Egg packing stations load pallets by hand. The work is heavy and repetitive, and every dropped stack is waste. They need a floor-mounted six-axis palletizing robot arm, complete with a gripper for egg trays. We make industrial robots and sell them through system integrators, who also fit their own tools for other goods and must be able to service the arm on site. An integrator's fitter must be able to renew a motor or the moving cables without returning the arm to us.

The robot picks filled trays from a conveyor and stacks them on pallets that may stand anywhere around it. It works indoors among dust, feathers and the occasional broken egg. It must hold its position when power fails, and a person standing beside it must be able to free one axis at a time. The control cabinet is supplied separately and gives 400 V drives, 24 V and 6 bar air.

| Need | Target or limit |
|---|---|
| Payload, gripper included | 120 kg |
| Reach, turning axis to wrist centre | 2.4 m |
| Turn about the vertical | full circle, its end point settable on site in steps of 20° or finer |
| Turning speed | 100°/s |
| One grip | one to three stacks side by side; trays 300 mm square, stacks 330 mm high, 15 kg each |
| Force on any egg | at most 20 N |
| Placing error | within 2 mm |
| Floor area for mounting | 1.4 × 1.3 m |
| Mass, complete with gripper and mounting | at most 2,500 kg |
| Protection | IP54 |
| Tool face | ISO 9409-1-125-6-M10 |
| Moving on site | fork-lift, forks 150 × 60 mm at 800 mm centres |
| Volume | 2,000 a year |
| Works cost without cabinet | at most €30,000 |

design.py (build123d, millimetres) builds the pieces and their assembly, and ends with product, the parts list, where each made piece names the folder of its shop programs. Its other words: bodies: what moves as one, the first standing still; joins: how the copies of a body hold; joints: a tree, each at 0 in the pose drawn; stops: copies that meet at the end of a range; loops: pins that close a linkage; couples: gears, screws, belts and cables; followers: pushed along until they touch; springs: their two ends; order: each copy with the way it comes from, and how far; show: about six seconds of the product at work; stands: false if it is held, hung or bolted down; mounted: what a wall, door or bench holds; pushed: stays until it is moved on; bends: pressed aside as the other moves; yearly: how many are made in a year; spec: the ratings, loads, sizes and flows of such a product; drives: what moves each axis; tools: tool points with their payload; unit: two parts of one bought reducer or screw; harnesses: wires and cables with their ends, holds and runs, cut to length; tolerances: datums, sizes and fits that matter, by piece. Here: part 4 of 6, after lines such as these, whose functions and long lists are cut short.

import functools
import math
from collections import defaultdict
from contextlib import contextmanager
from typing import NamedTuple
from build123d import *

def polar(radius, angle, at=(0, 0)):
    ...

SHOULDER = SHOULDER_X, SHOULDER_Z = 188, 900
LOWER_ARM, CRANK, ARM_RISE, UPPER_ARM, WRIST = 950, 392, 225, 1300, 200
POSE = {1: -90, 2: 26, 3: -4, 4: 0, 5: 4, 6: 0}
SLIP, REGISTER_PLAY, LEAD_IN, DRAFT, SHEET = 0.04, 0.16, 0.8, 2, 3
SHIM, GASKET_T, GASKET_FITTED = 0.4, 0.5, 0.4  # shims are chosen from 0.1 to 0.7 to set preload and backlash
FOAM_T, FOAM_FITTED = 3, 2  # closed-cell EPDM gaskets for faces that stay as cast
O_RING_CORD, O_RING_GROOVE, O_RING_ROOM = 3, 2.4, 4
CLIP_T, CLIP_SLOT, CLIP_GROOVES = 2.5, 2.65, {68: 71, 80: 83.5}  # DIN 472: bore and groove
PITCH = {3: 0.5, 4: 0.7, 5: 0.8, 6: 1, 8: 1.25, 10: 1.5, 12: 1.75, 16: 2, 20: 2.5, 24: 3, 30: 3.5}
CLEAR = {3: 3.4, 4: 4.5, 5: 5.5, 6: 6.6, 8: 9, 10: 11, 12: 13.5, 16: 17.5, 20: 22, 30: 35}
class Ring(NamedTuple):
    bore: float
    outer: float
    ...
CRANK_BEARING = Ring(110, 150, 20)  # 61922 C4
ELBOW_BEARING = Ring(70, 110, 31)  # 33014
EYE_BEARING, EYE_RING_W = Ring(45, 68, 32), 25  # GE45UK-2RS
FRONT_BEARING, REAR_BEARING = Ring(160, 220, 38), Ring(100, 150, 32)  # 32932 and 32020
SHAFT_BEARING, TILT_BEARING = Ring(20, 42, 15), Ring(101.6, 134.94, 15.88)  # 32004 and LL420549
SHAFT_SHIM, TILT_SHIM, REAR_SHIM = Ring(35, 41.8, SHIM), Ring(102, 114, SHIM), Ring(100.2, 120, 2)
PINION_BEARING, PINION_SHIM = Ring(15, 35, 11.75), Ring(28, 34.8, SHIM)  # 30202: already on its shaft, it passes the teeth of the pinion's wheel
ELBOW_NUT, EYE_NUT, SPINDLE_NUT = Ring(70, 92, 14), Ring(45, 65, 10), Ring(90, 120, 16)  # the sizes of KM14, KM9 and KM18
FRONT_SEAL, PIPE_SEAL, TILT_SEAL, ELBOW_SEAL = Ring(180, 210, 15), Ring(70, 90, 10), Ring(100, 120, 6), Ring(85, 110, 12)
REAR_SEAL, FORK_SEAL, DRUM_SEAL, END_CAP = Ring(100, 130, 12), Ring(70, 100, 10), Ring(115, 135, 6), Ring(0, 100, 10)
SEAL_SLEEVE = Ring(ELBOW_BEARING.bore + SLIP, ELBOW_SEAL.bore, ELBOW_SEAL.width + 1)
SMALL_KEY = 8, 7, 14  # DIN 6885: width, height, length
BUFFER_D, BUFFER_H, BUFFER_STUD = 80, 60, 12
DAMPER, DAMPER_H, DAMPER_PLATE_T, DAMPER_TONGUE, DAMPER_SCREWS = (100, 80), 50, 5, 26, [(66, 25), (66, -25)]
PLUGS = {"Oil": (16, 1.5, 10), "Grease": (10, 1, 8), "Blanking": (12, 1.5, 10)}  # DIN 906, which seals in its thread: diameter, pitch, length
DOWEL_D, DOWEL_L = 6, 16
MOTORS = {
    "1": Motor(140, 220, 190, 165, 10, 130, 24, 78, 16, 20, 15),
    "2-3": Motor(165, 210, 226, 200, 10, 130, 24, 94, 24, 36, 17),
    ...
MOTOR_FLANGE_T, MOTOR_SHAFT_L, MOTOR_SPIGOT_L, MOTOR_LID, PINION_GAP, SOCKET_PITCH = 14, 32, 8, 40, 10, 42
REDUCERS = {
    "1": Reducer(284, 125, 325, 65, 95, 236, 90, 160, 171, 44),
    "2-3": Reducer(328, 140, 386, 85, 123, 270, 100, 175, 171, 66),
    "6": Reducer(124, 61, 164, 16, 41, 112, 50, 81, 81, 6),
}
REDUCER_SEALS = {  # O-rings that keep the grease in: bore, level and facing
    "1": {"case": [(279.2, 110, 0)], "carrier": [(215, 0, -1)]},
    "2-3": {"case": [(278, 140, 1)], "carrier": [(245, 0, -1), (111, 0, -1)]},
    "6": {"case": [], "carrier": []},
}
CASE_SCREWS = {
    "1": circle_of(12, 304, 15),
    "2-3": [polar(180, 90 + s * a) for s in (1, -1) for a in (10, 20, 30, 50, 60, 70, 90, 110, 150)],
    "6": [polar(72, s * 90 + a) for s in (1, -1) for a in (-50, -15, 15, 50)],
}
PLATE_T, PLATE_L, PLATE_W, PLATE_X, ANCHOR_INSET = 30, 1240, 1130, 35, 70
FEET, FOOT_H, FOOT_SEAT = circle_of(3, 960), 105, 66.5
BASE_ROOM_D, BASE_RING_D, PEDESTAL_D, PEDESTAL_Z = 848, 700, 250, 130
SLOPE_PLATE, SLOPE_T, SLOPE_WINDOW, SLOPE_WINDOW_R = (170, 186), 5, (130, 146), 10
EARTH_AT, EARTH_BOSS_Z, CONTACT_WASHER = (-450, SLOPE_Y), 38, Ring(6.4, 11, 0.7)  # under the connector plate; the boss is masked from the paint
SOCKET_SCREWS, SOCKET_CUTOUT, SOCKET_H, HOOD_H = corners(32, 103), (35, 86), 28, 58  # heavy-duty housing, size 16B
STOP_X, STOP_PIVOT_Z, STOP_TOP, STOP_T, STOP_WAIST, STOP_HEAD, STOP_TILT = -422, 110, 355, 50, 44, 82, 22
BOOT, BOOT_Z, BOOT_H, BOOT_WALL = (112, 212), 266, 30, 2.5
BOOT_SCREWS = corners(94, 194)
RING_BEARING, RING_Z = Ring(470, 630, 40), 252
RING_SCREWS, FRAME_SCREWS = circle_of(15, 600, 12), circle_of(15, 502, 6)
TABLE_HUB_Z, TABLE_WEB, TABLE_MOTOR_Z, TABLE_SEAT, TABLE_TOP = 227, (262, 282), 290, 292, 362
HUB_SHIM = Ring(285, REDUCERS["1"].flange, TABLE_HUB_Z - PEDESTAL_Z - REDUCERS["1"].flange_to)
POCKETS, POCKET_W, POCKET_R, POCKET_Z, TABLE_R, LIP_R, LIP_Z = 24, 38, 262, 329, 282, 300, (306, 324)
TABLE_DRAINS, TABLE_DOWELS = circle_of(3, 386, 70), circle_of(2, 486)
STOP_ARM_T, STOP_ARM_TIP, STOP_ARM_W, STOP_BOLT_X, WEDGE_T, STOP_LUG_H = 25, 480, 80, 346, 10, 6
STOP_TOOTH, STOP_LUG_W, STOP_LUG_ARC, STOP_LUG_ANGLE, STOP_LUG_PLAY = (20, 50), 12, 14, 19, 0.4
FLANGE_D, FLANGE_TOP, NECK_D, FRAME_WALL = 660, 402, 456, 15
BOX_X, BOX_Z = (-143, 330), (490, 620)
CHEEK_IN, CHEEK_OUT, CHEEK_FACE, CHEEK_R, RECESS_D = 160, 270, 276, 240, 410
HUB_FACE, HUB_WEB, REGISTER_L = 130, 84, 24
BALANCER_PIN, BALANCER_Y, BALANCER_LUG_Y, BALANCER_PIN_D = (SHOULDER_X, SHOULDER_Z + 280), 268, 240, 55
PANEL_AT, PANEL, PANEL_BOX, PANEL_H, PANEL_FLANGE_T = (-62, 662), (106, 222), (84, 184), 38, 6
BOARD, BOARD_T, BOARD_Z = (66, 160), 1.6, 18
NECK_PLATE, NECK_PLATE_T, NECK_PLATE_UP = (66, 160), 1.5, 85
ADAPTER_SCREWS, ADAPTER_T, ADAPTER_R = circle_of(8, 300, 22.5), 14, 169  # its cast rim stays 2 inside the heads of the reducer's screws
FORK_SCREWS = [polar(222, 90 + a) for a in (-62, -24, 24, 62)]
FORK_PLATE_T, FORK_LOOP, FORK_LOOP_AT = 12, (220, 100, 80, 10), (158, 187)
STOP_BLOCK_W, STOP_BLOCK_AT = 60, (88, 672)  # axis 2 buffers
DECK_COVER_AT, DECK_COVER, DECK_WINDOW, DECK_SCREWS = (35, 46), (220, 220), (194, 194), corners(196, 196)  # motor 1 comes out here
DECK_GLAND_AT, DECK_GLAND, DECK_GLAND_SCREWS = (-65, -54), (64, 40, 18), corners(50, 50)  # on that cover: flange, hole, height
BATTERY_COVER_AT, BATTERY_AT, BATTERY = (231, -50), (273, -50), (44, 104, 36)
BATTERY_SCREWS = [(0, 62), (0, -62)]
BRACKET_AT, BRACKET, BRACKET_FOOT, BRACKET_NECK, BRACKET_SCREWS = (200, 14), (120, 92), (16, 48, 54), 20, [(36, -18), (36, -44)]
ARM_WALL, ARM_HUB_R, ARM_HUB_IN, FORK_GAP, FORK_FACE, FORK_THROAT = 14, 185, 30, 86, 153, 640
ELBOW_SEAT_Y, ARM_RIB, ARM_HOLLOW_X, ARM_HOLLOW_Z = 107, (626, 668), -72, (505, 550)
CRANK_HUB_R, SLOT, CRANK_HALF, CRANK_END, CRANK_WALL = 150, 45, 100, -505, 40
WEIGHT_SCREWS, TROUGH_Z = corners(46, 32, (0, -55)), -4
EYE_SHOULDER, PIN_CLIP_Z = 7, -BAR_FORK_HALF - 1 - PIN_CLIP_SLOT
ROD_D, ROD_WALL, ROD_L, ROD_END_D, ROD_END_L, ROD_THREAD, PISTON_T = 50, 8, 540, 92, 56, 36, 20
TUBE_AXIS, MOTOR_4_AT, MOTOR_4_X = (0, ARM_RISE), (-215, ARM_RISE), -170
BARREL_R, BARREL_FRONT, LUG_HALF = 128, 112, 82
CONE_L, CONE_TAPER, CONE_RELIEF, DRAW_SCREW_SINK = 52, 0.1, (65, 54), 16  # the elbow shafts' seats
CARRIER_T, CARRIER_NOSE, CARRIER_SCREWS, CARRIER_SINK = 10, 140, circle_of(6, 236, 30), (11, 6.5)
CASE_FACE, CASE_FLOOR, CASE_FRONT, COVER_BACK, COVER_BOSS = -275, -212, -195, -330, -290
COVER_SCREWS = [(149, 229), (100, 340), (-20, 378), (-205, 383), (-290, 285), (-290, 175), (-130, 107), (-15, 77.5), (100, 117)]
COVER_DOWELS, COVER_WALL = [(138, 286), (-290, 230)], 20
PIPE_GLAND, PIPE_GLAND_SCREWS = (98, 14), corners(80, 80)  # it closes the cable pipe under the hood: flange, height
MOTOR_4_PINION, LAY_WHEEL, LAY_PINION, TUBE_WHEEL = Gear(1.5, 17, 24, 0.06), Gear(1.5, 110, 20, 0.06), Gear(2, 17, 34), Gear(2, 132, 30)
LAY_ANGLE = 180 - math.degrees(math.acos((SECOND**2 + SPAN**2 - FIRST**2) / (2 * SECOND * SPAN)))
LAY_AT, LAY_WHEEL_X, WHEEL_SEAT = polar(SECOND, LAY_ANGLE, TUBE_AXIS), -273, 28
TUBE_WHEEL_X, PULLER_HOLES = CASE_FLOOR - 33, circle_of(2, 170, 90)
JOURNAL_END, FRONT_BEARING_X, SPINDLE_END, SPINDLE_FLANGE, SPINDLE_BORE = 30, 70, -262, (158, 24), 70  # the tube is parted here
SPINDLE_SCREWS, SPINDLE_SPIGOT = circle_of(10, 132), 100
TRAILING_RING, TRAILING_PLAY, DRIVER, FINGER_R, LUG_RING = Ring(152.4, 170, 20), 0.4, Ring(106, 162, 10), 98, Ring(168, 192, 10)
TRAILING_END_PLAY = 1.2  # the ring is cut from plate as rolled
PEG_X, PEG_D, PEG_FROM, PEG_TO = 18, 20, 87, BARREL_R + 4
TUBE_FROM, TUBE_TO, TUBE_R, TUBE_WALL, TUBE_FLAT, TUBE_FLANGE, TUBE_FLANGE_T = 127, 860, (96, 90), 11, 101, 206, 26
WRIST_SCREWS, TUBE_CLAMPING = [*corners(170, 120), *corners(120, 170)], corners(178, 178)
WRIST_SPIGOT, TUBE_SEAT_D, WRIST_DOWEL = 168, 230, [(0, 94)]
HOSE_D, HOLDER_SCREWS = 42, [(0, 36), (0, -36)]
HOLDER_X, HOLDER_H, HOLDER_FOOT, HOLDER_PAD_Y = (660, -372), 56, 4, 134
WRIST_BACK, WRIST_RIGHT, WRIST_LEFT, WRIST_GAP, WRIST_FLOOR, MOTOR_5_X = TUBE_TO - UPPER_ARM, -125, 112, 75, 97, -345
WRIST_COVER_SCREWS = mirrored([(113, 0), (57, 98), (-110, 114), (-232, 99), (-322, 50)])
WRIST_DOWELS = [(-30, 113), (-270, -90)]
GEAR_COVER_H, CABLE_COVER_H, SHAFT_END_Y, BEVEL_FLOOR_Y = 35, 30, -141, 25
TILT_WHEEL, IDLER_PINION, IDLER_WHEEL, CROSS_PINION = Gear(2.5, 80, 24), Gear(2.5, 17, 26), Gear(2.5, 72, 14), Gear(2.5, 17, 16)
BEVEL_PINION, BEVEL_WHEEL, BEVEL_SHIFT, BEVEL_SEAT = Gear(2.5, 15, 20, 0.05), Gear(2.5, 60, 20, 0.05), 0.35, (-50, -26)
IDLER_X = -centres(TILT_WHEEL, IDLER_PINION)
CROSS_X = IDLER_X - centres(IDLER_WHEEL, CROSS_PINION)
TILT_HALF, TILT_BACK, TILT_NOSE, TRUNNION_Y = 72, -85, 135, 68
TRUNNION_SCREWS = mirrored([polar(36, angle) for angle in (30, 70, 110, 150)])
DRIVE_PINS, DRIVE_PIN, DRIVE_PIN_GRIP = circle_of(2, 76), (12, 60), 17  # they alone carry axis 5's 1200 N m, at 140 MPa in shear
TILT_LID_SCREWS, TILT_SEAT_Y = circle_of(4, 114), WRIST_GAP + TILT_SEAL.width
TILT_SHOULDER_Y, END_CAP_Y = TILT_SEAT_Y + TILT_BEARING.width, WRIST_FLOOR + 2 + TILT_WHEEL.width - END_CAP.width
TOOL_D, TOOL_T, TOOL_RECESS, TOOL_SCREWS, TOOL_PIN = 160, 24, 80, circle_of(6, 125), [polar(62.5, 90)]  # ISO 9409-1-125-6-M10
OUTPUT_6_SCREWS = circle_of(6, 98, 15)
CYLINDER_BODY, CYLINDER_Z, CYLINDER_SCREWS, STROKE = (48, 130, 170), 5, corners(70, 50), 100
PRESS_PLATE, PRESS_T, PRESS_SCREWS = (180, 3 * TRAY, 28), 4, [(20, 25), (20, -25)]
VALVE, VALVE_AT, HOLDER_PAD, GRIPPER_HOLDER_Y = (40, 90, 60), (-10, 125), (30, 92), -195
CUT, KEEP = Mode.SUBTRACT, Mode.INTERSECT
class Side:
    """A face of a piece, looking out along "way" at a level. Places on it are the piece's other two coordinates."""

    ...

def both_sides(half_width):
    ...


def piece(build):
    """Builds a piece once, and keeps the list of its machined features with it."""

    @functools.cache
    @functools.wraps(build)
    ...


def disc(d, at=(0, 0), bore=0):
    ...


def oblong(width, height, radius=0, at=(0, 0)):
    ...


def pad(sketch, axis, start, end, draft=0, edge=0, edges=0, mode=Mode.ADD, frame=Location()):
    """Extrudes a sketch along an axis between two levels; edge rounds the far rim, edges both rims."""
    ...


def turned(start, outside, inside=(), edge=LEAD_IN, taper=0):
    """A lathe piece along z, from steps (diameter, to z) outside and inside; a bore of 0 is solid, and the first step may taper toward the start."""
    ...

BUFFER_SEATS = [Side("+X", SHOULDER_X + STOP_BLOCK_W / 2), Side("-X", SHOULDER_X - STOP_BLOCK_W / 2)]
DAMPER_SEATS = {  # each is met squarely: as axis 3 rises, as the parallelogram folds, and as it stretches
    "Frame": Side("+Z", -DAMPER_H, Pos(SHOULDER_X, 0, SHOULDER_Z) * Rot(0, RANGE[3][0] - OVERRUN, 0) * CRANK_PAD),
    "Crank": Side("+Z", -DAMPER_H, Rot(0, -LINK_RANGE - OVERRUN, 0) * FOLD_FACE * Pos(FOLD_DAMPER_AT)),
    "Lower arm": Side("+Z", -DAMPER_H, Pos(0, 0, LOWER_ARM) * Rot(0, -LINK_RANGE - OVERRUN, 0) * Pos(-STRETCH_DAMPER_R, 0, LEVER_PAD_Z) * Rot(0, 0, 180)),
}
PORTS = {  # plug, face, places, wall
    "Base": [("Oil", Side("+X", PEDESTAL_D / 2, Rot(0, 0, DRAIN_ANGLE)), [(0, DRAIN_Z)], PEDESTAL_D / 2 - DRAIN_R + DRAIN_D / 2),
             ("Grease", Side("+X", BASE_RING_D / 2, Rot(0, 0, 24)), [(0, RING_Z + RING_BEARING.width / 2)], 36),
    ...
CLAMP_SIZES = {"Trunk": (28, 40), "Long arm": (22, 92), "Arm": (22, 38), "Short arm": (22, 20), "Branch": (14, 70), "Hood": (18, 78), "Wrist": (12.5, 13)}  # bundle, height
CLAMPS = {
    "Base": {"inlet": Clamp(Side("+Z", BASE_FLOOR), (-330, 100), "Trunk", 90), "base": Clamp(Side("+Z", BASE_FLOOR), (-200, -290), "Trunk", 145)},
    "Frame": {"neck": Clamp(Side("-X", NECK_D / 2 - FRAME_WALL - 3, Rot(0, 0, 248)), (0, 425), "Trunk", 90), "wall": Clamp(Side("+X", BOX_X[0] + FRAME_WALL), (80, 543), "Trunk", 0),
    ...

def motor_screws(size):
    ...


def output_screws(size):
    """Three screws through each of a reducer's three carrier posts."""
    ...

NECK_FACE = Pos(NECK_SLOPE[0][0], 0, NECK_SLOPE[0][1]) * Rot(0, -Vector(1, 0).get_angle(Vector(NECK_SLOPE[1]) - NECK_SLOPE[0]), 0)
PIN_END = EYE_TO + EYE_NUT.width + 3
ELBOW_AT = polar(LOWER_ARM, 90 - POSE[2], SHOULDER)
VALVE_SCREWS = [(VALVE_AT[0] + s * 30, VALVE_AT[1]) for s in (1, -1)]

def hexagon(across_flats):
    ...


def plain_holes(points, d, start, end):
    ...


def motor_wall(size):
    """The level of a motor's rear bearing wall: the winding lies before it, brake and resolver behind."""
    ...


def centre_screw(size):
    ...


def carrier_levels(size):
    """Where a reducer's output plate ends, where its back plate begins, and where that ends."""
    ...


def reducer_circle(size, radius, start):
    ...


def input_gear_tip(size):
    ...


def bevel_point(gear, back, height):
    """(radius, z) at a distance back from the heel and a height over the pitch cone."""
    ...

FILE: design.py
@piece
def make_pipe_gland():
    flange, height = PIPE_GLAND
    with BuildPart() as gland:
        pad(oblong(flange, flange, 8), "Z", 0, 5)
        pad(disc(PIPE_SEAL.bore + 14), "Z", 0, height, edge=3)
        plain_holes([(0, 0)], PIPE_SEAL.bore + 6, 0, height - 8)
        plain_holes([(0, 0)], CLAMP_SIZES["Hood"][0], 0, height)
        plain_holes(PIPE_GLAND_SCREWS, CLEAR[4], 0, 5)
    return gland.part


@piece
def make_cable_clamp(size):
    bundle, height = CLAMP_SIZES[size]
    with BuildPart() as clamp:
        turned(-9, [(8, 0), (13, height - bundle / 2 - 1)], edge=0.5)
        pad(disc(bundle + 6, (0, height), bundle), "X", -8, 8)
    return clamp.part


@piece
def make_deck_gland():
    flange, hole, height = DECK_GLAND
    with BuildPart() as gland:
        pad(oblong(flange, flange, 6), "Z", 0, 5)
        pad(disc(hole + 4), "Z", 0, height, edge=3)
        plain_holes([(0, 0)], CLAMP_SIZES["Arm"][0], 0, height)
        plain_holes(DECK_GLAND_SCREWS, CLEAR[4], 0, 5)
    return gland.part


@piece
def make_hose_holder():
    with BuildPart() as holder:
        pad(oblong(44, 88, 6), "Z", 0, HOLDER_FOOT)
        pad(oblong(40, 34, 4), "Z", 0, HOLDER_H)
        pad(disc(HOSE_D + 17, (0, HOLDER_H)), "X", -28, 28, edges=4)
        pad(disc(HOSE_D, (0, HOLDER_H)), "X", -28, 28, mode=CUT)
        plain_holes(HOLDER_SCREWS, CLEAR[6], 0, HOLDER_FOOT)
    return holder.part


@piece
def make_air_coupling():
    with BuildPart() as coupling:
        turned(-10, [(16, 0), (24, 34), (18, 46)], [(6, 46)])
        pad(hexagon(27), "Z", 0, 8)
        Hole(3)
    return coupling.part


@piece
def make_coupling_nut():
    with BuildPart() as nut:
        pad(hexagon(22), "Z", 0, 6)
        Hole(8)
    return nut.part


@piece
def make_push_button():
    with BuildPart() as button:
        pad(oblong(12, 12), "Z", 0, 7)
        pad(disc(16), "Z", 7, PANEL_H - BOARD_Z, edge=1)
    return button.part


@piece
def make_battery():
    width, length, height = BATTERY
    with BuildPart() as battery:
        pad(oblong(width, length, 8), "Z", 0, height, edge=4)
        pad(oblong(20, length + 36, 4), "Z", 0, SHEET)
        plain_holes(BATTERY_SCREWS, CLEAR[6], 0, SHEET)
    return battery.part


@piece
def make_cylinder_body():
    depth, width, height = CYLINDER_BODY
    with BuildPart() as body:
        pad(oblong(depth, width, 4), "Z", -height / 2, height / 2)
        plain_holes([(0, 0), (0, 50), (0, -50)], 16.05, -height / 2, height / 2 - 20)
        plain_holes([(0, 0)], 40.05, -STROKE / 2 - 5, STROKE / 2 + 15)
        for at in CYLINDER_SCREWS:
            pad(disc(CLEAR[6], at), "X", -depth / 2, depth / 2, mode=CUT)
    return body.part


@piece
def make_cylinder_slide():
    depth, width, height = CYLINDER_BODY
    with BuildPart() as slide:
        pad(oblong(depth - 8, width - 4, 4), "Z", -height / 2 - 14, -height / 2 - 2)
        for y in (-50, 0, 50):
            pad(disc(16, (0, y)), "Z", -height / 2 - 2, height / 2 - 24)
        pad(disc(40), "Z", STROKE / 2 - 5, STROKE / 2 + 15)
        plain_holes([(0, y) for _, y in PRESS_SCREWS], 6, -height / 2 - 14, -height / 2 - 2)
    return slide.part


@piece
def make_valve():
    depth, width, height = VALVE
    with BuildPart() as valve:
        pad(oblong(width, height, 6, VALVE_AT), "Z", 0, depth, edge=3)
        pad(disc(30, VALVE_AT), "Z", depth, depth + 28, edge=3)  # the regulator's locking knob
        plain_holes(VALVE_SCREWS, CLEAR[6], 0, depth)
    return valve.part


# ================================================================ materials
ORANGE, STEEL, BLACK, GREY = "#e85a10 paint", "steel", "blackened steel", "#9aa0a8 paint"
DUCTILE, IRON, A356, A6061, MILD, S355, C45, ALLOY, GEAR_STEEL, STAINLESS = (
    "ductile iron", "cast iron", "aluminium A356", "aluminium 6061-T6", "mild steel S235", "structural steel S355", "steel C45", "alloy steel 42CrMo4", "case-hardening steel 16MnCr5", "stainless steel 304")
MADE = [
    (MILD, "#1440a0 paint", ["Floor plate"]),
    (DUCTILE, ORANGE, ["Base", "Turntable", "Frame", "Lower arm", "Crank", "Parallel bar", "Elbow housing", "Arm tube", "Wrist housing", "Tilt housing"]),
    (IRON, ORANGE, ["Counterweight"]),
    (A356, ORANGE, ["Motor adapter", "Brake panel cover", "Measuring board cover", "Gear cover", "Cable hood", "Wrist gear cover", "Wrist cable cover"]),
    (A6061, ORANGE, ["Seal carrier"]),
    (MILD, ORANGE, ["Connector plate", "Access plate", "Gland plate", "Deck cover", "Battery cover", "Plug bracket", "Cable guard", "Tube cover", "Tilt lid"]),
    (MILD, "dark grey paint", ["Stop pin", "Boot frame", "Outlet plate"]),
    (S355, ORANGE, ["Stop arm", "Stop lug", "Stop wedge", "Fork plate", "Fork loop", "Balancer tube", "Balancer cap", "Balancer ear", "Balancer end", "Rod eye", "Rod stud"]),
    (S355, STEEL, ["Piston", "Guide tube", "Hub shim", "Trailing ring", "Trailing lug", "Stop driver"]),
    (S355, "chrome", ["Piston rod"]),
    (C45, STEEL, ["Cross pin", "Crank spacer", "Eye spacer", "Small eye spacer", "Guard spacer", "Seal sleeve", "Spindle", "Cable pipe"]),
    (ALLOY, ORANGE, ["Bar pin", "Elbow shaft", "Balancer pin"]),
    (ALLOY, STEEL, ["Stop peg", "Trunnion", "Tool flange"]),
    (GEAR_STEEL, STEEL, ["Motor pinion", "Lay wheel", "Layshaft", "Tube wheel", "Cross shaft", "Idler wheel", "Idler shaft", "Tilt wheel"]),
    ("spring steel", BLACK, ["Outer spring", "Inner spring"]),
    ("phosphor bronze", "phosphor bronze", ["Guide bush"]),
    ("acetal (POM)", "black plastic", ["Guide ring"]),
    ("rubber NBR", "black rubber", ["Stop boot", "Wrist gasket", "Panel gasket", "Gland gasket"]),
    ("foam", "black foam", ["Plate gasket", "Deck gasket", "Tube gasket", "Outlet gasket", "Tilt gasket"]),
    ("foam", "grey foam", ["Press pad"]),
    ("silicone", "white plastic", ["Button membrane"]),
    ("FR4", "green plastic", ["Brake board", "Measuring board"]),
    (STAINLESS, "stainless steel", ["Neck plate", "Gripper plate", "Top rail", "Middle rail", "Tine rail", "End post", "Strut", "Tine", "Sheet bar", "Holder pad", "Back sheet", "Cylinder plate", "Press plate"]),
]
PIECES = {name: {"folder": name.lower().replace(" ", "_"), "material": material, "finish": finish} for material, finish, names in MADE for name in names}

FLOOR = Rot(0, 0, -POSE[1])
BASE = Pos(0, 0, PLATE_T) * FLOOR
FRAME = BASE * Rot(0, 0, POSE[1])
AXIS_2 = FRAME * Pos(SHOULDER_X, 0, SHOULDER_Z)
LOWER, TAIL = AXIS_2 * Rot(0, POSE[2], 0), AXIS_2 * Rot(0, POSE[3], 0)
BAR = TAIL * Pos(-CRANK, 0, 0) * Rot(0, POSE[2] - POSE[3], 0)
UPPER = LOWER * Pos(0, 0, LOWER_ARM) * Rot(0, POSE[3] - POSE[2], 0)
TUBE = UPPER * Pos(0, 0, ARM_RISE) * Rot(POSE[4], 0, 0)
FORK = TUBE * Pos(UPPER_ARM, 0, 0)
TILT = FORK * Rot(0, POSE[5], 0)
TOOL = TILT * Pos(WRIST, 0, 0) * Rot(POSE[6], 0, 0)
BALANCER_LEAN = math.degrees(math.atan2(ELBOW_AT[0] - BALANCER_PIN[0], ELBOW_AT[1] - BALANCER_PIN[1]))
HANDS = {"left": 1, "right": -1}
BALANCERS = {hand: FRAME * Pos(ELBOW_AT[0], s * BALANCER_Y, ELBOW_AT[1]) * Rot(0, 180 + BALANCER_LEAN, 0) * Rot(0, 0, 90 + 90 * s) for hand, s in HANDS.items()}
FLIP = Rot(180, 0, 0)

# ================================================================ bill of copies, in the order of assembly
AT, BODIES, JOINS, ORDER = defaultdict(list), defaultdict(list), [], []
BENCHES = [ORDER]


def up(height):
    return Pos(0, 0, height)


def point(frame):
    return [round(v, 4) for v in frame.position]


def way(frame, along=(0, 0, 1)):
    return [round(v, 6) for v in (frame * Pos(along)).position - frame.position]


def outward(frame, s, level, at=(0, 0)):
    """A place on the left (1) or right (-1) side of a link: z outward, y upward."""
    return frame * Side("+Y" if s > 0 else "-Y", s * level).at(*at) * Rot(0, 0, 90 + 90 * s)


def copy_of(name, body, place):
    AT[name].append(place)
    BODIES[body].append(f"{name}-{len(AT[name])}")
    return BODIES[body][-1]


def step(copies, frame, travel):
    """These copies come in against the frame's z, or back along a list of moves in that frame."""
    how = {"path": [way(frame, move) for move in travel]} if isinstance(travel, list) else {"from": way(frame), "travel": travel}
    BENCHES[-1].append({"put": list(copies), **how})


def put(name, body, place, travel, along=None, **joined):
    """One copy in a step of its own; press=, weld= and the like name what it is joined to."""
    copy = copy_of(name, body, place)
    step([copy], along or place, travel)
    for how, others in joined.items():
        JOINS.extend([copy, other, how] for other in ([others] if isinstance(others, str) else others))
    return copy


@contextmanager
def bench(name, frame, travel):
    """What is put inside is built aside, and then comes in as one."""
    BENCHES.append([])
    yield
    steps = BENCHES.pop()
    BENCHES[-1].append({"group": name, "steps": steps})
    step(["@" + name], frame, travel)


def buy(name, sold_as, grams=None, finish=STEEL, material="steel", **more):
    PIECES[name] = {"bought": sold_as, "finish": finish, **({"grams": round(grams) or grams, "material": material} if grams else {}), **more}
    return name


def threads(points, d, start, end, male=False, pitch=None):
    return [{"male": male, "d": d, "pitch": pitch or PITCH[d], "from": [*at, start], "to": [*at, end]} for at in points]


def ring_grams(ring, density=6):
    return density * math.pi / 4000 * (ring.outer**2 - ring.bore**2) * ring.width


def screws(name, d, length, body, seat, points=((0, 0),), finish=BLACK, further=60):
    """Cap screws whose heads bear on a seat: a frame, or a Side of a link."""
    buy(name, f"ISO4762 M{d}x{length}", finish=finish)
    places = seat.all(points) if isinstance(seat, Side) else [seat * Pos(at) for at in points]
    step([copy_of(name, body, place) for place in places], places[0], length + further)


def dowels(d, length, body, face, points, host):
    for place in face.all(points, -length / 2):
        put(buy(f"Dowel {d}x{length}", f"ISO2338 {d}x{length}"), body, place, 30, press=host)


def diamond_pin(d, length, body, face, first, second, host):
    """It clocks a piece that is located at "first"; its lands lie across the line to there."""
    turn = Rot(0, 0, face.sign * (-1 if face.way[1] == "Y" else 1) * math.degrees(math.atan2(second[1] - first[1], second[0] - first[0])))
    put(buy(f"Diamond pin {d}x{length}", f"diamond locating pin {d}x{length}", d * d * length / 200), body, face.at(*second, -length / 2) * turn, 30, press=host)


def dowel_pair(d, length, body, face, points, host):
    dowels(d, length, body, face, points[:1], host)
    diamond_pin(d, length, body, face, *points, host)


def bearing(name, kind, ring, place, inner, outer, travel=80, along=None):
    """inner and outer: the body of each ring, and the copy that it is pressed on or into unless it slides."""
    rings = []
    for half, (body, *seats) in (("inner", inner), ("outer", outer)):
        rings.append(copy_of(buy(f"{name} {half} ring", f"{kind} {ring.bore}x{ring.outer}x{ring.width}", ring_grams(ring) / 2), body, place))
        JOINS.extend([rings[-1], seat, "press"] for seat in seats)
    step(rings, along or place, travel)


def circlip(name, bore, place, body, host, along=None):
    put(buy(name, f"circlip DIN 472 {bore}x{CLIP_T}", bore * 0.3, BLACK, "spring steel", flexible=True), body, place, 120, along, snap=host)


def eye_bearing(middle, inner, outer):
    bearing("Eye bearing", "maintenance-free spherical plain bearing GE45UK-2RS", EYE_BEARING, middle * up(-EYE_BEARING.width / 2), inner, outer)
    circlip("Eye clip", EYE_BEARING.outer, middle * up(EYE_RING_W / 2), *outer)


def shim(name, ring, body, place):
    put(buy(name, f"shim ring {ring.bore}x{ring.outer}, thickness to suit", ring_grams(ring, 7.8)), body, place, 80)


def shaft_bearing(place, inner, outer):
    bearing("Shaft bearing", "tapered roller bearing 32004", SHAFT_BEARING, place, inner, outer)


def pinion_bearing(place, inner, outer):
    bearing("Pinion bearing", "tapered roller bearing 30202", PINION_BEARING, place, inner, outer)


def lip_seal(name, ring, body, place, seat, along=None):
    put(buy(name, f"radial shaft seal NBR {ring.bore}x{ring.outer}x{ring.width}", ring_grams(ring, 1), "black rubber", "rubber NBR"), body, place, 60, along, press=seat)


def lock_nut(name, ring, pitch, body, place, finish=ORANGE):
    buy(name, f"slotted lock nut M{ring.bore}x{pitch} with locking insert", ring_grams(ring, 7.5), finish, threads=threads([(0, 0)], ring.bore, 0, ring.width, pitch=pitch))
    put(name, body, place, 180)


def buffer(body, place):
    sold_as = f"polyurethane buffer {BUFFER_D}x{BUFFER_H}, 90 Shore A, with M{BUFFER_STUD} stud"
    stud = threads([(0, 0)], BUFFER_STUD, 0, -1.4 * BUFFER_STUD, True)
    put(buy("Main buffer", sold_as, ring_grams(Ring(0, BUFFER_D, BUFFER_H), 1.7), "#d8601c plastic", "TPU", threads=stud), body, place, 24)


def damper(name, body, frame):
    seat = frame * DAMPER_SEATS[name].at()
    sold_as = f"polyurethane block buffer {DAMPER[0]}x{DAMPER[1]}x{DAMPER_H - DAMPER_PLATE_T}, 90 Shore A, bonded to a steel plate"
    plate = copy_of(buy("Damper plate", sold_as, 390, "zinc steel"), body, seat)
    block = copy_of(buy("Damper block", sold_as, 440, "#66756a plastic", "TPU"), body, seat)
    JOINS.append([block, plate, "glue"])
    step([plate, block], seat, 30)
    screws("Damper screw", 8, 20, body, seat * up(DAMPER_PLATE_T), DAMPER_SCREWS, "zinc steel")


def plugs(name, body, frame):
    for kind, seat, points, _ in PORTS[name]:
        d, pitch, length = PLUGS[kind]
        buy(f"{kind} plug", f"taper screw plug DIN 906 M{d}x{pitch} with thread sealant", ring_grams(Ring(0, d, length)), ORANGE, threads=threads([(0, 0)], d, 0, -length, True, pitch))
        for place in seat.all(points):
            put(f"{kind} plug", body, frame * place, 30)


def gasketed(name, body, face, fitted=FOAM_FITTED):
    """Lays a gasket; gives the seat of its cover."""
    put(name, body, face, 10)
    return face * up(fitted)


HOLDS = {}


def cable_clamps(name, body, frame, through=(), only=None):
    """through: points of the link by which its clamps, or only the one named, are brought in, from the inside outward."""
    for hold, clamp in CLAMPS[name].items():
        bundle, height = CLAMP_SIZES[clamp.size]
        place = frame * clamp.side.at(*clamp.at) * Rot(0, 0, clamp.angle)
        kind = buy(f"{clamp.size} cable clamp", f"lined cable clamp {bundle} mm on M8 stud", bundle / 2 + height, "zinc steel", threads=threads([(0, 0)], 8, 0, -9, True))
        stations = [clamp.side.at(*clamp.at, out).position for out in (0, 12)] + [Vector(at) for at in through]
        way_in = ([b - a for a, b in zip(stations, stations[1:])], frame) if through and only in (None, hold) else (12,)
        HOLDS[hold] = {"by": put(kind, body, place, *way_in), "at": point(place * up(height)), "along": way(place, (1, 0, 0))}


def hose_holder(hold, body, place):
    holder = put(buy("Hose holder", f"conduit holder {HOSE_D} mm", 120, "black plastic", "PA6"), body, place, 30)
    screws("Cover screw with thread lock", 6, 12, body, place * up(HOLDER_FOOT), HOLDER_SCREWS, ORANGE)
    HOLDS[hold] = {"by": holder, "at": point(place * up(HOLDER_H)), "along": way(place, (1, 0, 0))}


def o_ring(bore, body, place):
    put(buy(f"O-ring {bore:.0f}", f"ORING {bore:g}x{O_RING_CORD}", finish="black rubber"), body, place, 40)


MOTOR_AT, MOTOR_COPIES = {}, {}


def motor(axis, size, body, face):
    """A servo motor on its seat; gives the frame that runs along its shaft."""
    spec, wall = MOTORS[size], motor_wall(size)
    sold_as = f"AC servo motor {spec.newton_metres} N m 3000 rpm with resolver and 24 V brake {spec.brake} N m" + ", with two flexible leads and plugs" * (size == "6")
    inside = [("housing", 0.38, 0, ORANGE, "aluminium"), ("stator", 0.27, 26, "copper", "steel"), ("rotor", 0.22, 0, STEEL, "steel"), ("brake", 0.11, wall + 10, BLACK, "steel"), ("resolver", 0.02, wall + 44, STEEL, "steel")]
    MOTOR_AT[axis], MOTOR_COPIES[axis] = face, {}
    for part, share, level, finish, material in inside:
        name = buy(f"Motor {size.replace('-', ' and ')} {part}", sold_as, 1000 * share * spec.kg, finish, material)
        MOTOR_COPIES[axis][part] = copy_of(name, f"rotor {axis}" if part == "rotor" else body, face * up(level))
        if part == "rotor":
            PIECES[name]["threads"] = threads([(0, 0)], centre_screw(size), -MOTOR_SHAFT_L, -MOTOR_SPIGOT_L)
    step(MOTOR_COPIES[axis].values(), face, 50)
    o_ring(spec.spigot - 2 * O_RING_GROOVE, body, face * FLIP * up(4))
    return face * FLIP


def geared_motor(axis, size, body, face, screw_length):
    """A motor screwed to its seat. Each pinion is drawn on by a stud in the shaft's own thread, which spares the motor's bearings; its screw has thread lock."""
    with bench(f"motor {axis}", face, 330):
        shaft = motor(axis, size, body, face)
        gear = buy(f"Reducer {size.replace('-', ' and ')} input gear", reducer_name(size), MOTORS[size].shaft ** 3 / 55)
        MOTOR_COPIES[axis]["gear"] = put(gear, f"rotor {axis}", shaft, 40, press=MOTOR_COPIES[axis]["rotor"])
        screws("Axis 6 pinion screw" if size == "6" else "Pinion screw", centre_screw(size), 20 if size == "6" else 40, f"rotor {axis}", shaft * up(input_gear_tip(size)))
    screws("Motor 6 screw" if size == "6" else "Motor screw", MOTORS[size].screw, screw_length, body, face * up(MOTOR_FLANGE_T), motor_screws(size), ORANGE, MOTORS[size].length)


def reducer_name(size):
    return f"cycloidal reducer RV type {REDUCERS[size].flange} mm, ratio {REDUCERS[size].ratio}, with main bearings"


CRANKSHAFTS = {}


def reducer(axis, size, case, carrier, travel):
    """case and carrier: the body and the place of each."""
    kg, (low, high, _), label = REDUCERS[size].kg, carrier_levels(size), "Reducer " + size.replace("-", " and ")
    case_threads = {"1": threads(CASE_SCREWS["1"], 12, REDUCERS["1"].flange_to, REDUCERS["1"].flange_from),
                    "2-3": threads(ADAPTER_SCREWS, 8, REDUCERS["2-3"].length, REDUCERS["2-3"].length - 17),
                    "6": threads(motor_screws("6"), 6, REDUCERS["6"].motor_face, REDUCERS["6"].motor_face - 17)}[size]
    for kind, seat, (at,), _ in PORTS.get(f"{label} case", []):
        d, pitch, length = PLUGS[kind]
        case_threads.append({"male": False, "d": d, "pitch": pitch, "from": point(seat.at(*at)), "to": point(seat.at(*at, -length - 3))})
    body, place = carrier
    copies = [copy_of(buy(f"{label} case", reducer_name(size), 400 * kg, ORANGE, threads=case_threads), *case),
              copy_of(buy(f"{label} carrier", reducer_name(size), 360 * kg, threads=threads(OUTPUT_6_SCREWS, 8, 0, low) * (size == "6")), body, place),
              *(copy_of(buy(f"{label} disc", reducer_name(size), 70 * kg), body, place * up(z + 0.5)) for z in (low, (low + high) / 2)),
              *(copy_of(buy(f"{label} crankshaft", reducer_name(size), 33 * kg), body, place * Pos(at)) for at in reducer_circle(size, 75, 0))]
    with bench(f"reducer {axis}", place if size != "6" else place * FLIP, travel):
        step(copies, place, 50)
        for part, (on, frame) in (("case", case), ("carrier", carrier)):
            for bore, level, facing in REDUCER_SEALS[size][part]:
                o_ring(bore, on, frame * Side("-Z" if facing < 0 else "+Z", level - facing * (O_RING_GROOVE - O_RING_CORD / 2)).at())
        if f"{label} case" in PORTS:
            plugs(f"{label} case", *case)
    CRANKSHAFTS[axis] = copies[-1]


def meshed(turn, gear, mate, toward):
    """How far the mate is turned when its centre lies "toward" a gear that is turned so."""
    return toward + 180 + 180 / mate.teeth - (turn - toward) * gear.teeth / mate.teeth


def key(name, size, body, shaft, d, middle, host):
    buy(name, "parallel key DIN 6885 A {}x{}x{}".format(*size), math.prod(size) * 0.007)
    put(name, body, shaft * Pos(d / 2, 0, middle), 20, shaft * Rot(0, 90, 0), press=host)


def socket(body, place):
    """A heavy-duty socket with its insert."""
    housing = put(buy("Socket housing", "heavy-duty bulkhead housing 16B", 160, GREY, "aluminium"), body, place, 40)
    screws("Socket screw", 4, 10, body, place * up(5), SOCKET_SCREWS)
    return housing, put(buy("Socket insert", "heavy-duty modular insert 16B, 40 contacts 16 A 500 V", 70, "grey plastic", "PC"), body, place, 40, press=housing)


def plug_hood(body, place, housing):
    return put(buy("Plug hood", "heavy-duty hood plug 16B, side entry", 280, "#b4b8c0 paint", "aluminium"), body, place, 30, press=housing)


# ---------------------------------------------------------------- axis 1
V_RING = Ring(545, 574, LIP_Z[0] - TABLE_SEAT + 1.6)
EARTH = BASE * Pos(*EARTH_AT, EARTH_BOSS_Z + CONTACT_WASHER.width)
put("Floor plate", "base", FLOOR, 50)

with bench("foot", BASE, 200):
    put("Base", "base", BASE, 50)
    cable_clamps("Base", "base", BASE, [(-220, -60, 60), (-220, -60, 400)])
    plugs("Base", "base", BASE)
    put(buy("Contact washer", "serrated lock washer DIN 6798 A 6.4", 0.3, "zinc steel"), "base", EARTH * up(-CONTACT_WASHER.width), 160)
    screws("Earth screw", 6, 12, "base", EARTH * up(1), finish="zinc steel", further=160)
    reducer(1, "1", ("frame", FRAME * up(PEDESTAL_Z)), ("base", BASE * up(PEDESTAL_Z)), 200)
    screws("Axis 1 output screw", 16, 130, "base", BASE * up(PEDESTAL_Z + carrier_levels("1")[2]), output_screws("1"))
    step([copy_of(buy(f"Axis 1 bearing {half} ring", "crossed roller bearing 470x630x40", ring_grams(RING_BEARING, 7) / 2, finish), body, frame * up(RING_Z))
          for half, body, frame, finish in (("outer", "base", BASE, ORANGE), ("inner", "frame", FRAME, STEEL))], BASE, 60)
    screws("Axis 1 bearing screw", 12, 65, "base", BASE * up(TABLE_SEAT), RING_SCREWS, ORANGE)
    put("Hub shim", "frame", FRAME * up(TABLE_HUB_Z - HUB_SHIM.width), 80)
    with bench("turntable", FRAME, 120):
        put("Turntable", "frame", FRAME, 50)
        plugs("Turntable", "frame", FRAME)
        put(buy("Axis 1 seal", "V-ring seal NBR 548", 330, "black rubber", "rubber NBR"), "frame", FRAME * up(LIP_Z[0]) * FLIP, 100)
        dowel_pair(10, 30, "frame", Side("+Z", TABLE_TOP, FRAME), TABLE_DOWELS, "Turntable-1")
    screws("Axis 1 case screw", 12, 70, "frame", FRAME * up(TABLE_WEB[1] - 7), CASE_SCREWS["1"])
    geared_motor(1, "1", "frame", FRAME * up(TABLE_MOTOR_Z) * Rot(0, 0, 90), 30)
    with bench("frame", FRAME, 200):
        put("Frame", "frame", FRAME, 50)
        cable_clamps("Frame", "frame", FRAME, [(*BATTERY_COVER_AT, z + 40) for z in BOX_Z], "floor")
        put("Neck plate", "frame", FRAME * NECK_FACE * Pos(NECK_PLATE_UP, 0), 20, glue="Frame-1")
        BRACKET_PLACE = FRAME * Pos(*BRACKET_AT, BOX_Z[0] + FRAME_WALL)
        put("Plug bracket", "frame", BRACKET_PLACE, [(0, 0, 4), (31, -20, 0), (0, 0, 140)])
        screws("Cover screw with thread lock", 6, 12, "frame", BRACKET_PLACE * up(SHEET), BRACKET_SCREWS, ORANGE)
    screws("Frame screw", 12, 130, "frame", Side("-Z", RING_Z, FRAME), FRAME_SCREWS, further=RING_Z + 20)
for foot in FEET:
    put(buy("Foot washer", "hardened washer ISO 7089 M30", 50), "base", BASE * Pos(*foot, FOOT_SEAT), 60)
    screws("Foot screw", 30, 100, "base", BASE * up(FOOT_SEAT + 4), [foot], further=200)
buy("Foot screw", "socket cap screw M30x100, class 10.9", 850, "zinc steel", threads=threads([(0, 0)], 30, 0, -100, True))

STOP_PIVOT = BASE * Plane((STOP_X, 0, STOP_PIVOT_Z), (0, 0, 1), (1, 0, 0)).location
with bench("stop pin", BASE, 200):
    put("Stop pin", "stop pin", STOP_PIVOT * up(-STOP_T / 2), 50)
    put("Stop boot", "base", BASE * Pos(STOP_X, 0, BOOT_Z), 240, BASE * FLIP)
put("Cross pin", "base", BASE * Side("-X", STOP_X + 36).at(0, STOP_PIVOT_Z), 140, press="Base-1")
put("Boot frame", "base", BASE * Pos(STOP_X, 0, BOOT_Z + BOOT_WALL - 0.4), 110)
screws("Cover screw with thread lock", 6, 12, "base", BASE * Pos(STOP_X, 0, BOOT_Z + BOOT_WALL - 0.4 + SHEET), BOOT_SCREWS, ORANGE)
STOP_ARM_AT = FRAME * up(TABLE_TOP - STOP_ARM_T)
with bench("stop arm", FRAME, [(0, 0, -STOP_LUG_H - 0.5), (120, 0, 0)]):
    put("Stop arm", "frame", STOP_ARM_AT, 50)
    for s in (1, -1):
        put("Stop lug", "frame", FRAME * up(TABLE_TOP) * Rot(0, 0, s * STOP_LUG_ANGLE), 20, weld="Stop arm-1")  # MAG fillets, inside and at the ends
put("Stop wedge", "frame", STOP_ARM_AT * up(-WEDGE_T), 220, FRAME * Rot(0, 90, 0))
STOP_BOLT_TOP, STOP_BOLT_UNDER = STOP_ARM_AT * Pos(STOP_BOLT_X, 0, STOP_ARM_T), STOP_ARM_AT * Pos(STOP_BOLT_X, 0, -WEDGE_T) * FLIP
put(buy("Stop washer", "ISO7089 M12"), "frame", STOP_BOLT_TOP, 20)
put(buy("Stop bolt", "ISO4017 M12x60"), "frame", STOP_BOLT_TOP * up(2.5), 60)
put("Stop washer", "frame", STOP_BOLT_UNDER, 26)
put(buy("Stop nut", "ISO7040 M12"), "frame", STOP_BOLT_UNDER * up(2.5), 22)

# ---------------------------------------------------------------- axes 2 and 3
DECK = gasketed("Deck gasket", "frame", FRAME * Pos(*DECK_COVER_AT, BOX_Z[1]))
put("Deck cover", "frame", DECK, 30)
screws("Lid screw", 6, 16, "frame", DECK * up(SLOPE_T), DECK_SCREWS, ORANGE)
for seat in BUFFER_SEATS:
    buffer("frame", FRAME * seat.at(*STOP_BLOCK_AT))
damper("Frame", "frame", FRAME)
BATTERY_PLACE = FRAME * Pos(*BATTERY_AT, BOX_Z[0] + FRAME_WALL)
put(buy("Battery", "lithium battery pack 7.2 V 17 Ah with leads and fuse", 260, "blue plastic", "plastic"), "frame", BATTERY_PLACE, 160)
screws("Cover screw with thread lock", 6, 12, "frame", BATTERY_PLACE * up(SHEET), BATTERY_SCREWS, ORANGE)
with bench("lower arm", FRAME, 560):
    put("Lower arm", "lower arm", LOWER, 50)
    cable_clamps("Lower arm", "lower arm", LOWER)
    damper("Lower arm", "lower arm", LOWER)
    with bench("crank", outward(TAIL, -1, 0), 260):
        put("Crank", "crank", TAIL, 50)
        damper("Crank", "crank", TAIL)
        bearing("Crank bearing", "sealed ball bearing 61922-2RS C4", CRANK_BEARING, outward(TAIL, 1, ARM_HUB_IN + 2), ("crank", "Crank-1"), ("lower arm",))
        put("Crank spacer", "crank", outward(TAIL, 1, ARM_HUB_IN + 22), 60)
        bearing("Crank bearing", "sealed ball bearing 61922-2RS C4", CRANK_BEARING, outward(TAIL, 1, ARM_HUB_IN + 32), ("crank", "Crank-1"), ("lower arm",))
for axis, s, body, link in ((2, 1, "lower arm", LOWER), (3, -1, "crank", TAIL)):
    hub, main = outward(AXIS_2, s, HUB_FACE), REDUCERS["2-3"]
    reducer(axis, "2-3", ("frame", hub), (body, link * both_sides(HUB_FACE)[s < 0].at()), 200)
    screws("Main output screw", 16, 140, body, link * both_sides(HUB_FACE + carrier_levels("2-3")[2])[s < 0].at(), output_screws("2-3"))
    screws("Main case screw", 12, 60, "frame", hub * up(main.flange_to), CASE_SCREWS["2-3"], ORANGE)
    put("Motor adapter", "frame", hub * up(main.length), 40)
    plugs("Motor adapter", "frame", hub * up(main.length))
    screws("Adapter screw", 8, 25, "frame", hub * up(main.length + ADAPTER_T - 2), ADAPTER_SCREWS, ORANGE)
    geared_motor(axis, "2-3", "frame", hub * up(main.motor_face), 30)
    put("Balancer pin", "frame", outward(FRAME, s, 0, BALANCER_PIN), 100, press="Frame-1")
    cheek = outward(AXIS_2, s, CHEEK_FACE)
    with bench(f"fork bracket {axis}", cheek, 280):
        plate = put("Fork plate", "frame", cheek, 30)
        for x in (FORK_LOOP_AT[0], -FORK_LOOP_AT[0]):
            put("Fork loop", "frame", cheek * Pos(x, FORK_LOOP_AT[1], FORK_PLATE_T + FORK_LOOP[0] / 2) * Rot(0, 90, 0), 30, cheek, weld=plate)  # MAG fillets
    screws("Fork screw", 12, 30, "frame", cheek * up(FORK_PLATE_T), FORK_SCREWS, ORANGE)
put("Counterweight", "crank", TAIL, 100, TAIL * Rot(0, -90, 0))
screws("Counterweight screw", 20, 70, "crank", Side("+X", CRANK_END + CRANK_WALL, TAIL), WEIGHT_SCREWS, ORANGE)

# ---------------------------------------------------------------- elbow and axis 4
FORWARD, BACKWARD = UPPER * Side("+X", 0).at(*TUBE_AXIS), UPPER * Side("-X", 0).at(*TUBE_AXIS)
SPINDLE = FORWARD * Rot(0, 0, POSE[4])
LAY_TURN = meshed(POSE[4], TUBE_WHEEL, LAY_PINION, LAY_ANGLE)
LAY_AXIS = UPPER * Side("+X", 0).at(*LAY_AT)
LAYSHAFT = LAY_AXIS * Rot(0, 0, LAY_TURN)
put("Elbow housing", "upper arm", UPPER, 250)
for s in (1, -1):
    shaft = put("Elbow shaft", "upper arm", outward(UPPER, s, 0), 180, press="Elbow housing-1")
    screws("Draw screw", 16, 280, "upper arm", outward(UPPER, s, PIN_END - DRAW_SCREW_SINK), finish=ORANGE)  # class 12.9, at 300 N m
    seat = outward(UPPER, s, ELBOW_SEAT_Y)
    lip_seal("Fork seal", FORK_SEAL, "lower arm", seat * up(-4) * FLIP, "Lower arm-1", seat)
    bearing("Elbow bearing", "tapered roller bearing 33014", ELBOW_BEARING, seat, ("upper arm", shaft), ("lower arm", "Lower arm-1"), 220)
    put("Seal sleeve", "upper arm", seat * up(ELBOW_BEARING.width), 180)
    lip_seal("Elbow seal", ELBOW_SEAL, "lower arm", seat * up(ELBOW_BEARING.width), "Lower arm-1")
    lock_nut("Elbow lock nut", ELBOW_NUT, 2, "upper arm", seat * up(ELBOW_BEARING.width + SEAL_SLEEVE.width))
with bench("arm tube", FORWARD, 420):
    put("Arm tube", "arm tube", TUBE, 50)
    cable_clamps("Arm tube", "arm tube", TUBE, [(TUBE_TO + 50, 0, -66)])
    with bench("seal carrier", BACKWARD, 130):
        put("Seal carrier", "upper arm", FORWARD, 30)
        lip_seal("Front seal", FRONT_SEAL, "upper arm", FORWARD * up(TUBE_FROM - 2 - FRONT_SEAL.width), "Seal carrier-1", BACKWARD)
    bearing("Front bearing", "tapered roller bearing 32932", FRONT_BEARING, FORWARD * up(FRONT_BEARING_X), ("arm tube", "Arm tube-1"), ("upper arm", "Elbow housing-1"), 100, BACKWARD)
    put("Spindle", "arm tube", SPINDLE, 30, BACKWARD)
    flange = SPINDLE * up(JOURNAL_END - SPINDLE_FLANGE[1])
    TRAILING = flange * up(TRAILING_END_PLAY / 2)
    with bench("trailing ring", BACKWARD, 300):
        put("Trailing ring", "trailing ring", TRAILING, 30)
        put("Trailing lug", "trailing ring", TRAILING * up(-LUG_RING.width), 20, BACKWARD, weld="Trailing ring-1")  # TIG, along both arcs
    put("Stop driver", "arm tube", flange * up(-DRIVER.width) * Rot(0, 0, 180), 300, BACKWARD)
    screws("Spindle screw", 12, 55, "arm tube", flange * up(-DRIVER.width) * FLIP, SPINDLE_SCREWS)
for at in CARRIER_SCREWS:
    screws("Lid screw", 6, 16, "upper arm", FORWARD * up(BARREL_FRONT + CARRIER_T - CARRIER_SINK[1]), [at], ORANGE)
put("Stop peg", "upper arm", UPPER * Pos(PEG_X, *TUBE_AXIS), 60, press="Elbow housing-1")
lip_seal("Rear seal", REAR_SEAL, "upper arm", FORWARD * up(CASE_FLOOR + REAR_BEARING.width + 2), "Elbow housing-1", BACKWARD)
bearing("Rear bearing", "tapered roller bearing 32020", REAR_BEARING, FORWARD * up(CASE_FLOOR), ("arm tube", "Spindle-1"), ("upper arm", "Elbow housing-1"), 120, BACKWARD)
shim("Rear shim", REAR_SHIM, "arm tube", SPINDLE * up(CASE_FLOOR) * FLIP)  # 0.05 thicker than the measured step from shoulder to bearing, which preloads the pair
# The layshaft takes its wheel and both bearings under the bench press. They flank the tube wheel's rim, so the two go in together, in mesh
with bench("axis 4 gears", BACKWARD, 110):
    put("Tube wheel", "arm tube", SPINDLE * up(TUBE_WHEEL_X), 50, press="Spindle-1")
    with bench("layshaft", UPPER, [(0, *polar(110, LAY_ANGLE))]):
        put("Layshaft", "layshaft", LAYSHAFT, 50)
        key("Wheel key", SMALL_KEY, "layshaft", LAYSHAFT, WHEEL_SEAT, LAY_WHEEL_X + 11, "Layshaft-1")
        put("Lay wheel", "layshaft", LAYSHAFT * up(LAY_WHEEL_X), 70, BACKWARD, press="Layshaft-1")
        shaft_bearing(LAYSHAFT * up(COVER_BOSS) * FLIP, ("layshaft", "Layshaft-1"), ("upper arm", "Gear cover-1"))
        shaft_bearing(LAYSHAFT * up(CASE_FLOOR), ("layshaft", "Layshaft-1"), ("upper arm", "Elbow housing-1"))
lock_nut("Spindle lock nut", SPINDLE_NUT, 2, "arm tube", SPINDLE * up(TUBE_WHEEL_X) * FLIP, STEEL)  # at 400 N m; it draws the wheel on cold, up to the spindle's shoulder
put("Cable pipe", "arm tube", SPINDLE * up(COVER_BACK - 4), 60, BACKWARD, press="Spindle-1")
dowel_pair(DOWEL_D, DOWEL_L, "upper arm", Side("-X", CASE_FACE, UPPER), COVER_DOWELS, "Elbow housing-1")
shim("Shaft shim", SHAFT_SHIM, "upper arm", LAYSHAFT * up(COVER_BOSS - SHAFT_BEARING.width) * FLIP)
# Both gear covers close metal to metal on anaerobic flange sealant, so that the shims alone set the bearings; their screws take 10 N m
put("Gear cover", "upper arm", UPPER, 70, BACKWARD)
screws("Gear cover screw", 6, 25, "upper arm", Side("-X", CASE_FACE - 13, UPPER), COVER_SCREWS, ORANGE)
lip_seal("Pipe seal", PIPE_SEAL, "upper arm", UPPER * Side("-X", COVER_BACK + PIPE_SEAL.width).at(*TUBE_AXIS), "Gear cover-1")
MOTOR_4_FACE = UPPER * Side("+X", MOTOR_4_X).at(*MOTOR_4_AT)
PINION_TURN = meshed(LAY_TURN, LAY_WHEEL, MOTOR_4_PINION, math.degrees(math.atan2(MOTOR_4_AT[1] - LAY_AT[1], MOTOR_4_AT[0] - LAY_AT[0])))
with bench("motor 4", MOTOR_4_FACE, 130):
    shaft = motor(4, "4", "upper arm", MOTOR_4_FACE)
    put("Motor pinion", "rotor 4", shaft * Rot(0, 0, -PINION_TURN), 40, press=MOTOR_COPIES[4]["rotor"])
    screws("Axis 4 pinion screw", 8, 90, "rotor 4", shaft * up(MOTOR_4_X - LAY_WHEEL_X + 1))
screws("Motor 4 screw", 10, 25, "upper arm", MOTOR_4_FACE * up(MOTOR_FLANGE_T), motor_screws("4"), ORANGE)
plugs("Elbow housing", "upper arm", UPPER)
cable_clamps("Elbow housing", "upper arm", UPPER)
cable_clamps("Gear cover", "upper arm", UPPER)

# ---------------------------------------------------------------- parallel bar
BAR_EYES = {"Lower": (outward(BAR, -1, 0), "crank", "Crank-1"), "Upper": (outward(BAR, -1, 0, (0, LOWER_ARM)), "bar", "Parallel bar-1")}
eye_bearing(BAR_EYES["Upper"][0], ("bar", "Bar pin-2"), ("upper arm", "Elbow housing-1"))
EYE_SPACERS = {"Eye spacer": up(EYE_BEARING.width / 2), "Small eye spacer": FLIP * up(EYE_BEARING.width / 2)}
for name, place in EYE_SPACERS.items():
    put(name, "bar", BAR_EYES["Upper"][0] * place, 40)
with bench("bar", BAR * Rot(0, -60, 0), 150):
    put("Parallel bar", "bar", BAR, 50)
    eye_bearing(BAR_EYES["Lower"][0], ("crank", "Bar pin-1"), ("bar", "Parallel bar-1"))
    for name, place in EYE_SPACERS.items():
        put(name, "crank", BAR_EYES["Lower"][0] * place, 40)
for place, body, fork in BAR_EYES.values():
    pin = put("Bar pin", body, place, 220, press=fork)
    put(buy("Bar pin clip", "circlip DIN 471 45x1.75", 8, BLACK, "spring steel", flexible=True), body, place * up(PIN_CLIP_Z), 60, place * FLIP, snap=pin)

# ---------------------------------------------------------------- glands, closed round the arm harness
GLAND = DECK * Pos(*DECK_GLAND_AT, SLOPE_T)
buy("Deck gland", f"split flange cable gland {CLAMP_SIZES['Arm'][0]} mm with gasket, IP54", 50, "black plastic", "PA6")
HOLDS["deck"] = {"by": put("Deck gland", "frame", GLAND, 30), "at": point(GLAND * up(DECK_GLAND[2] / 2)), "along": way(GLAND)}
screws("Socket screw", 4, 10, "frame", GLAND * up(5), DECK_GLAND_SCREWS)
PIPE_END = UPPER * Side("-X", COVER_BACK).at(*TUBE_AXIS)
buy("Pipe gland", f"split flange cable gland {CLAMP_SIZES['Hood'][0]} mm with gasket, IP54", 70, "black plastic", "PA6")
HOLDS["pipe"] = {"by": put("Pipe gland", "upper arm", PIPE_END, 30), "at": point(PIPE_END * up(PIPE_GLAND[1] - 4)), "along": way(PIPE_END)}
screws("Pipe gland screw", 4, 12, "upper arm", PIPE_END * up(5), PIPE_GLAND_SCREWS)

# ---------------------------------------------------------------- wrist
RIGHT, LEFT = outward(FORK, -1, 0), outward(FORK, 1, 0)
IDLER_TURN = meshed(-POSE[5], TILT_WHEEL, IDLER_PINION, 180)
CROSS_TURN = meshed(IDLER_TURN, IDLER_WHEEL, CROSS_PINION, 180)
IDLER, CROSS = RIGHT * Pos(IDLER_X, 0) * Rot(0, 0, IDLER_TURN), RIGHT * Pos(CROSS_X, 0) * Rot(0, 0, CROSS_TURN)
NOSE = TILT * Side("+X", 0).at()
with bench("wrist", FORWARD, 200):
    put("Wrist housing", "arm tube", FORK, 50)
    plugs("Wrist housing", "arm tube", FORK)
    shim("Shaft shim", SHAFT_SHIM, "arm tube", CROSS * up(-BEVEL_FLOOR_Y - SHAFT_BEARING.width - SHIM))  # sets the bevel pair's backlash
    for side in (RIGHT, LEFT):
        lip_seal("Tilt seal", TILT_SEAL, "arm tube", side * up(TILT_SEAT_Y) * FLIP, "Wrist housing-1", side)
    with bench("tilt housing", FORWARD, 240):
        put("Tilt housing", "tilt housing", TILT, 50)
        lid = gasketed("Tilt gasket", "tilt housing", TILT * Side("-X", TILT_BACK).at())
        put("Tilt lid", "tilt housing", lid, 30)
        screws("Cover screw with thread lock", 6, 12, "tilt housing", lid * up(SHEET), TILT_LID_SCREWS, ORANGE)
    for s, name, top, length in ((-1, "Tilt wheel", END_CAP_Y - 11, 50), (1, "Trunnion", WRIST_FLOOR, 45)):
        side = outward(TILT, s, 0)
        with bench(name.lower(), side, 80):  # each takes its bearing under the bench press
            journal = put(name, "tilt housing", side, 50)
            if s > 0:
                shim("Tilt shim", TILT_SHIM, "tilt housing", side * up(TILT_SHOULDER_Y + SHIM) * FLIP)
            bearing("Tilt bearing", "tapered roller bearing LL420549", TILT_BEARING, side * up(TILT_SHOULDER_Y) * FLIP, ("tilt housing", journal), ("arm tube", "Wrist housing-1"))
        screws(f"{name} screw", 10, length, "tilt housing", side * up(top), TRUNNION_SCREWS)  # class 12.9, at 70 N m
    lip_seal("Drum seal", DRUM_SEAL, "arm tube", LEFT * up(WRIST_FLOOR), "Wrist housing-1")  # the left bearing is greased for life between its two seals
    for at in DRIVE_PINS:  # their holes are finished through both pieces
        put(buy("Drive pin", "ISO2338 {}x{}".format(*DRIVE_PIN)), "tilt housing", outward(TILT, -1, TRUNNION_Y - DRIVE_PIN_GRIP, at), 80, press="Tilt housing-1")
    put(buy("End cap", "sealing end cap NBR 100x10", 60, "black rubber", "rubber NBR"), "tilt housing", outward(TILT, -1, END_CAP_Y), 40, press="Tilt wheel-1")
    with bench("cross shaft", RIGHT, 200):
        put("Cross shaft", "cross shaft", CROSS, 50)
        key("Wheel key", SMALL_KEY, "cross shaft", CROSS, WHEEL_SEAT, -sum(BEVEL_SEAT) / 2, "Cross shaft-1")
        put(buy("Bevel wheel", "bevel wheel module 2.5, 60 teeth, hardened and lapped", 1700), "cross shaft", CROSS, 110, LEFT, press="Cross shaft-1")
        shaft_bearing(CROSS * up(-BEVEL_FLOOR_Y) * FLIP, ("cross shaft", "Cross shaft-1"), ("arm tube", "Wrist housing-1"))
        pinion_bearing(CROSS * up(-SHAFT_END_Y), ("cross shaft", "Cross shaft-1"), ("arm tube", "Wrist gear cover-1"))
    with bench("idler", RIGHT, 90):
        put("Idler shaft", "idler", IDLER, 50)
        key("Wheel key", SMALL_KEY, "idler", IDLER, WHEEL_SEAT, -SHAFT_END_Y - 8.5, "Idler shaft-1")
        put("Idler wheel", "idler", IDLER * up(WRIST_FLOOR + 1 + IDLER_PINION.width), 50, press="Idler shaft-1")
        pinion_bearing(IDLER * up(WRIST_FLOOR) * FLIP, ("idler", "Idler shaft-1"), ("arm tube", "Wrist housing-1"))
        shaft_bearing(IDLER * up(-SHAFT_END_Y), ("idler", "Idler shaft-1"), ("arm tube", "Wrist gear cover-1"))
    shim("Pinion shim", PINION_SHIM, "arm tube", CROSS * up(PINION_BEARING.width - SHAFT_END_Y))
    shim("Shaft shim", SHAFT_SHIM, "arm tube", IDLER * up(SHAFT_BEARING.width - SHAFT_END_Y))
    dowel_pair(DOWEL_D, DOWEL_L, "arm tube", Side("-Y", WRIST_RIGHT, FORK), WRIST_DOWELS, "Wrist housing-1")
    put("Wrist gear cover", "arm tube", RIGHT * up(-WRIST_RIGHT), 50)
    screws("Wrist cover screw", 6, 20, "arm tube", RIGHT * up(9.5 - WRIST_RIGHT), WRIST_COVER_SCREWS, ORANGE)
    MOTOR_5_FACE = FORK * Side("-X", MOTOR_5_X).at() * Rot(0, 0, 90)  # its sockets lie behind the tube's cover
    with bench("motor 5", MOTOR_5_FACE, 190):
        shaft = motor(5, "5", "arm tube", MOTOR_5_FACE)
        apex = FORK * Side("-X", CROSS_X).at() * Rot(0, 0, meshed(CROSS_TURN, BEVEL_WHEEL, BEVEL_PINION, 180) - 180)
        put(buy("Bevel pinion", "bevel pinion module 2.5, 15 teeth, hardened and lapped", 220), "rotor 5", apex, 40, shaft, press=MOTOR_COPIES[5]["rotor"])
        screws("Axis 5 pinion screw", 6, 40, "rotor 5", apex * up(bevel_point(BEVEL_PINION, BEVEL_PINION.width, -4)[1]) * FLIP)
    screws("Motor 5 screw", 8, 30, "arm tube", MOTOR_5_FACE * up(MOTOR_FLANGE_T), motor_screws("5"))
    cable_clamps("Wrist housing", "arm tube", FORK)
    cable_clamps("Trunnion", "tilt housing", outward(TILT, 1, 0))
    with bench("axis 6 drive", NOSE, 260):
        output = Side("-X", -TOOL_T).at()
        reducer(6, "6", ("tilt housing", TILT * Pos(WRIST, 0) * output), ("tool flange", TOOL * output * Rot(0, 0, -30)), 50)
        geared_motor(6, "6", "tilt housing", TILT * Pos(WRIST, 0) * output * up(REDUCERS["6"].motor_face) * Rot(0, 0, 90), 25)
    screws("Axis 6 case screw", 8, 40, "tilt housing", NOSE * up(WRIST - TOOL_T - REDUCERS["6"].flange_from), CASE_SCREWS["6"])
    put("Tool flange", "tool flange", TOOL * Side("+X", -TOOL_T).at(), 30)
    screws("Tool flange screw", 8, 25, "tool flange", Side("+X", -10, TOOL), OUTPUT_6_SCREWS)
    diamond_pin(DOWEL_D, DOWEL_L, "arm tube", Side("-X", WRIST_BACK, FORK), (0, 0), *WRIST_DOWEL, "Wrist housing-1")
for pair in zip(WRIST_SCREWS[:4], WRIST_SCREWS[4:]):
    screws("Wrist screw", 12, 45, "arm tube", Side("-X", TUBE_TO - TUBE_FLANGE_T, TUBE), pair, ORANGE)

# ---------------------------------------------------------------- balancers; bore and springs are greased, and the end wall is welded while a press holds the springs
PIECES["Piston rod"]["threads"] = threads([(0, 0)], ROD_THREAD, ROD_L, ROD_L - 40, pitch=2)
PIECES["Rod stud"]["threads"] = threads([(0, 0)], ROD_THREAD, -ROD_THREAD, -6, True, 2)
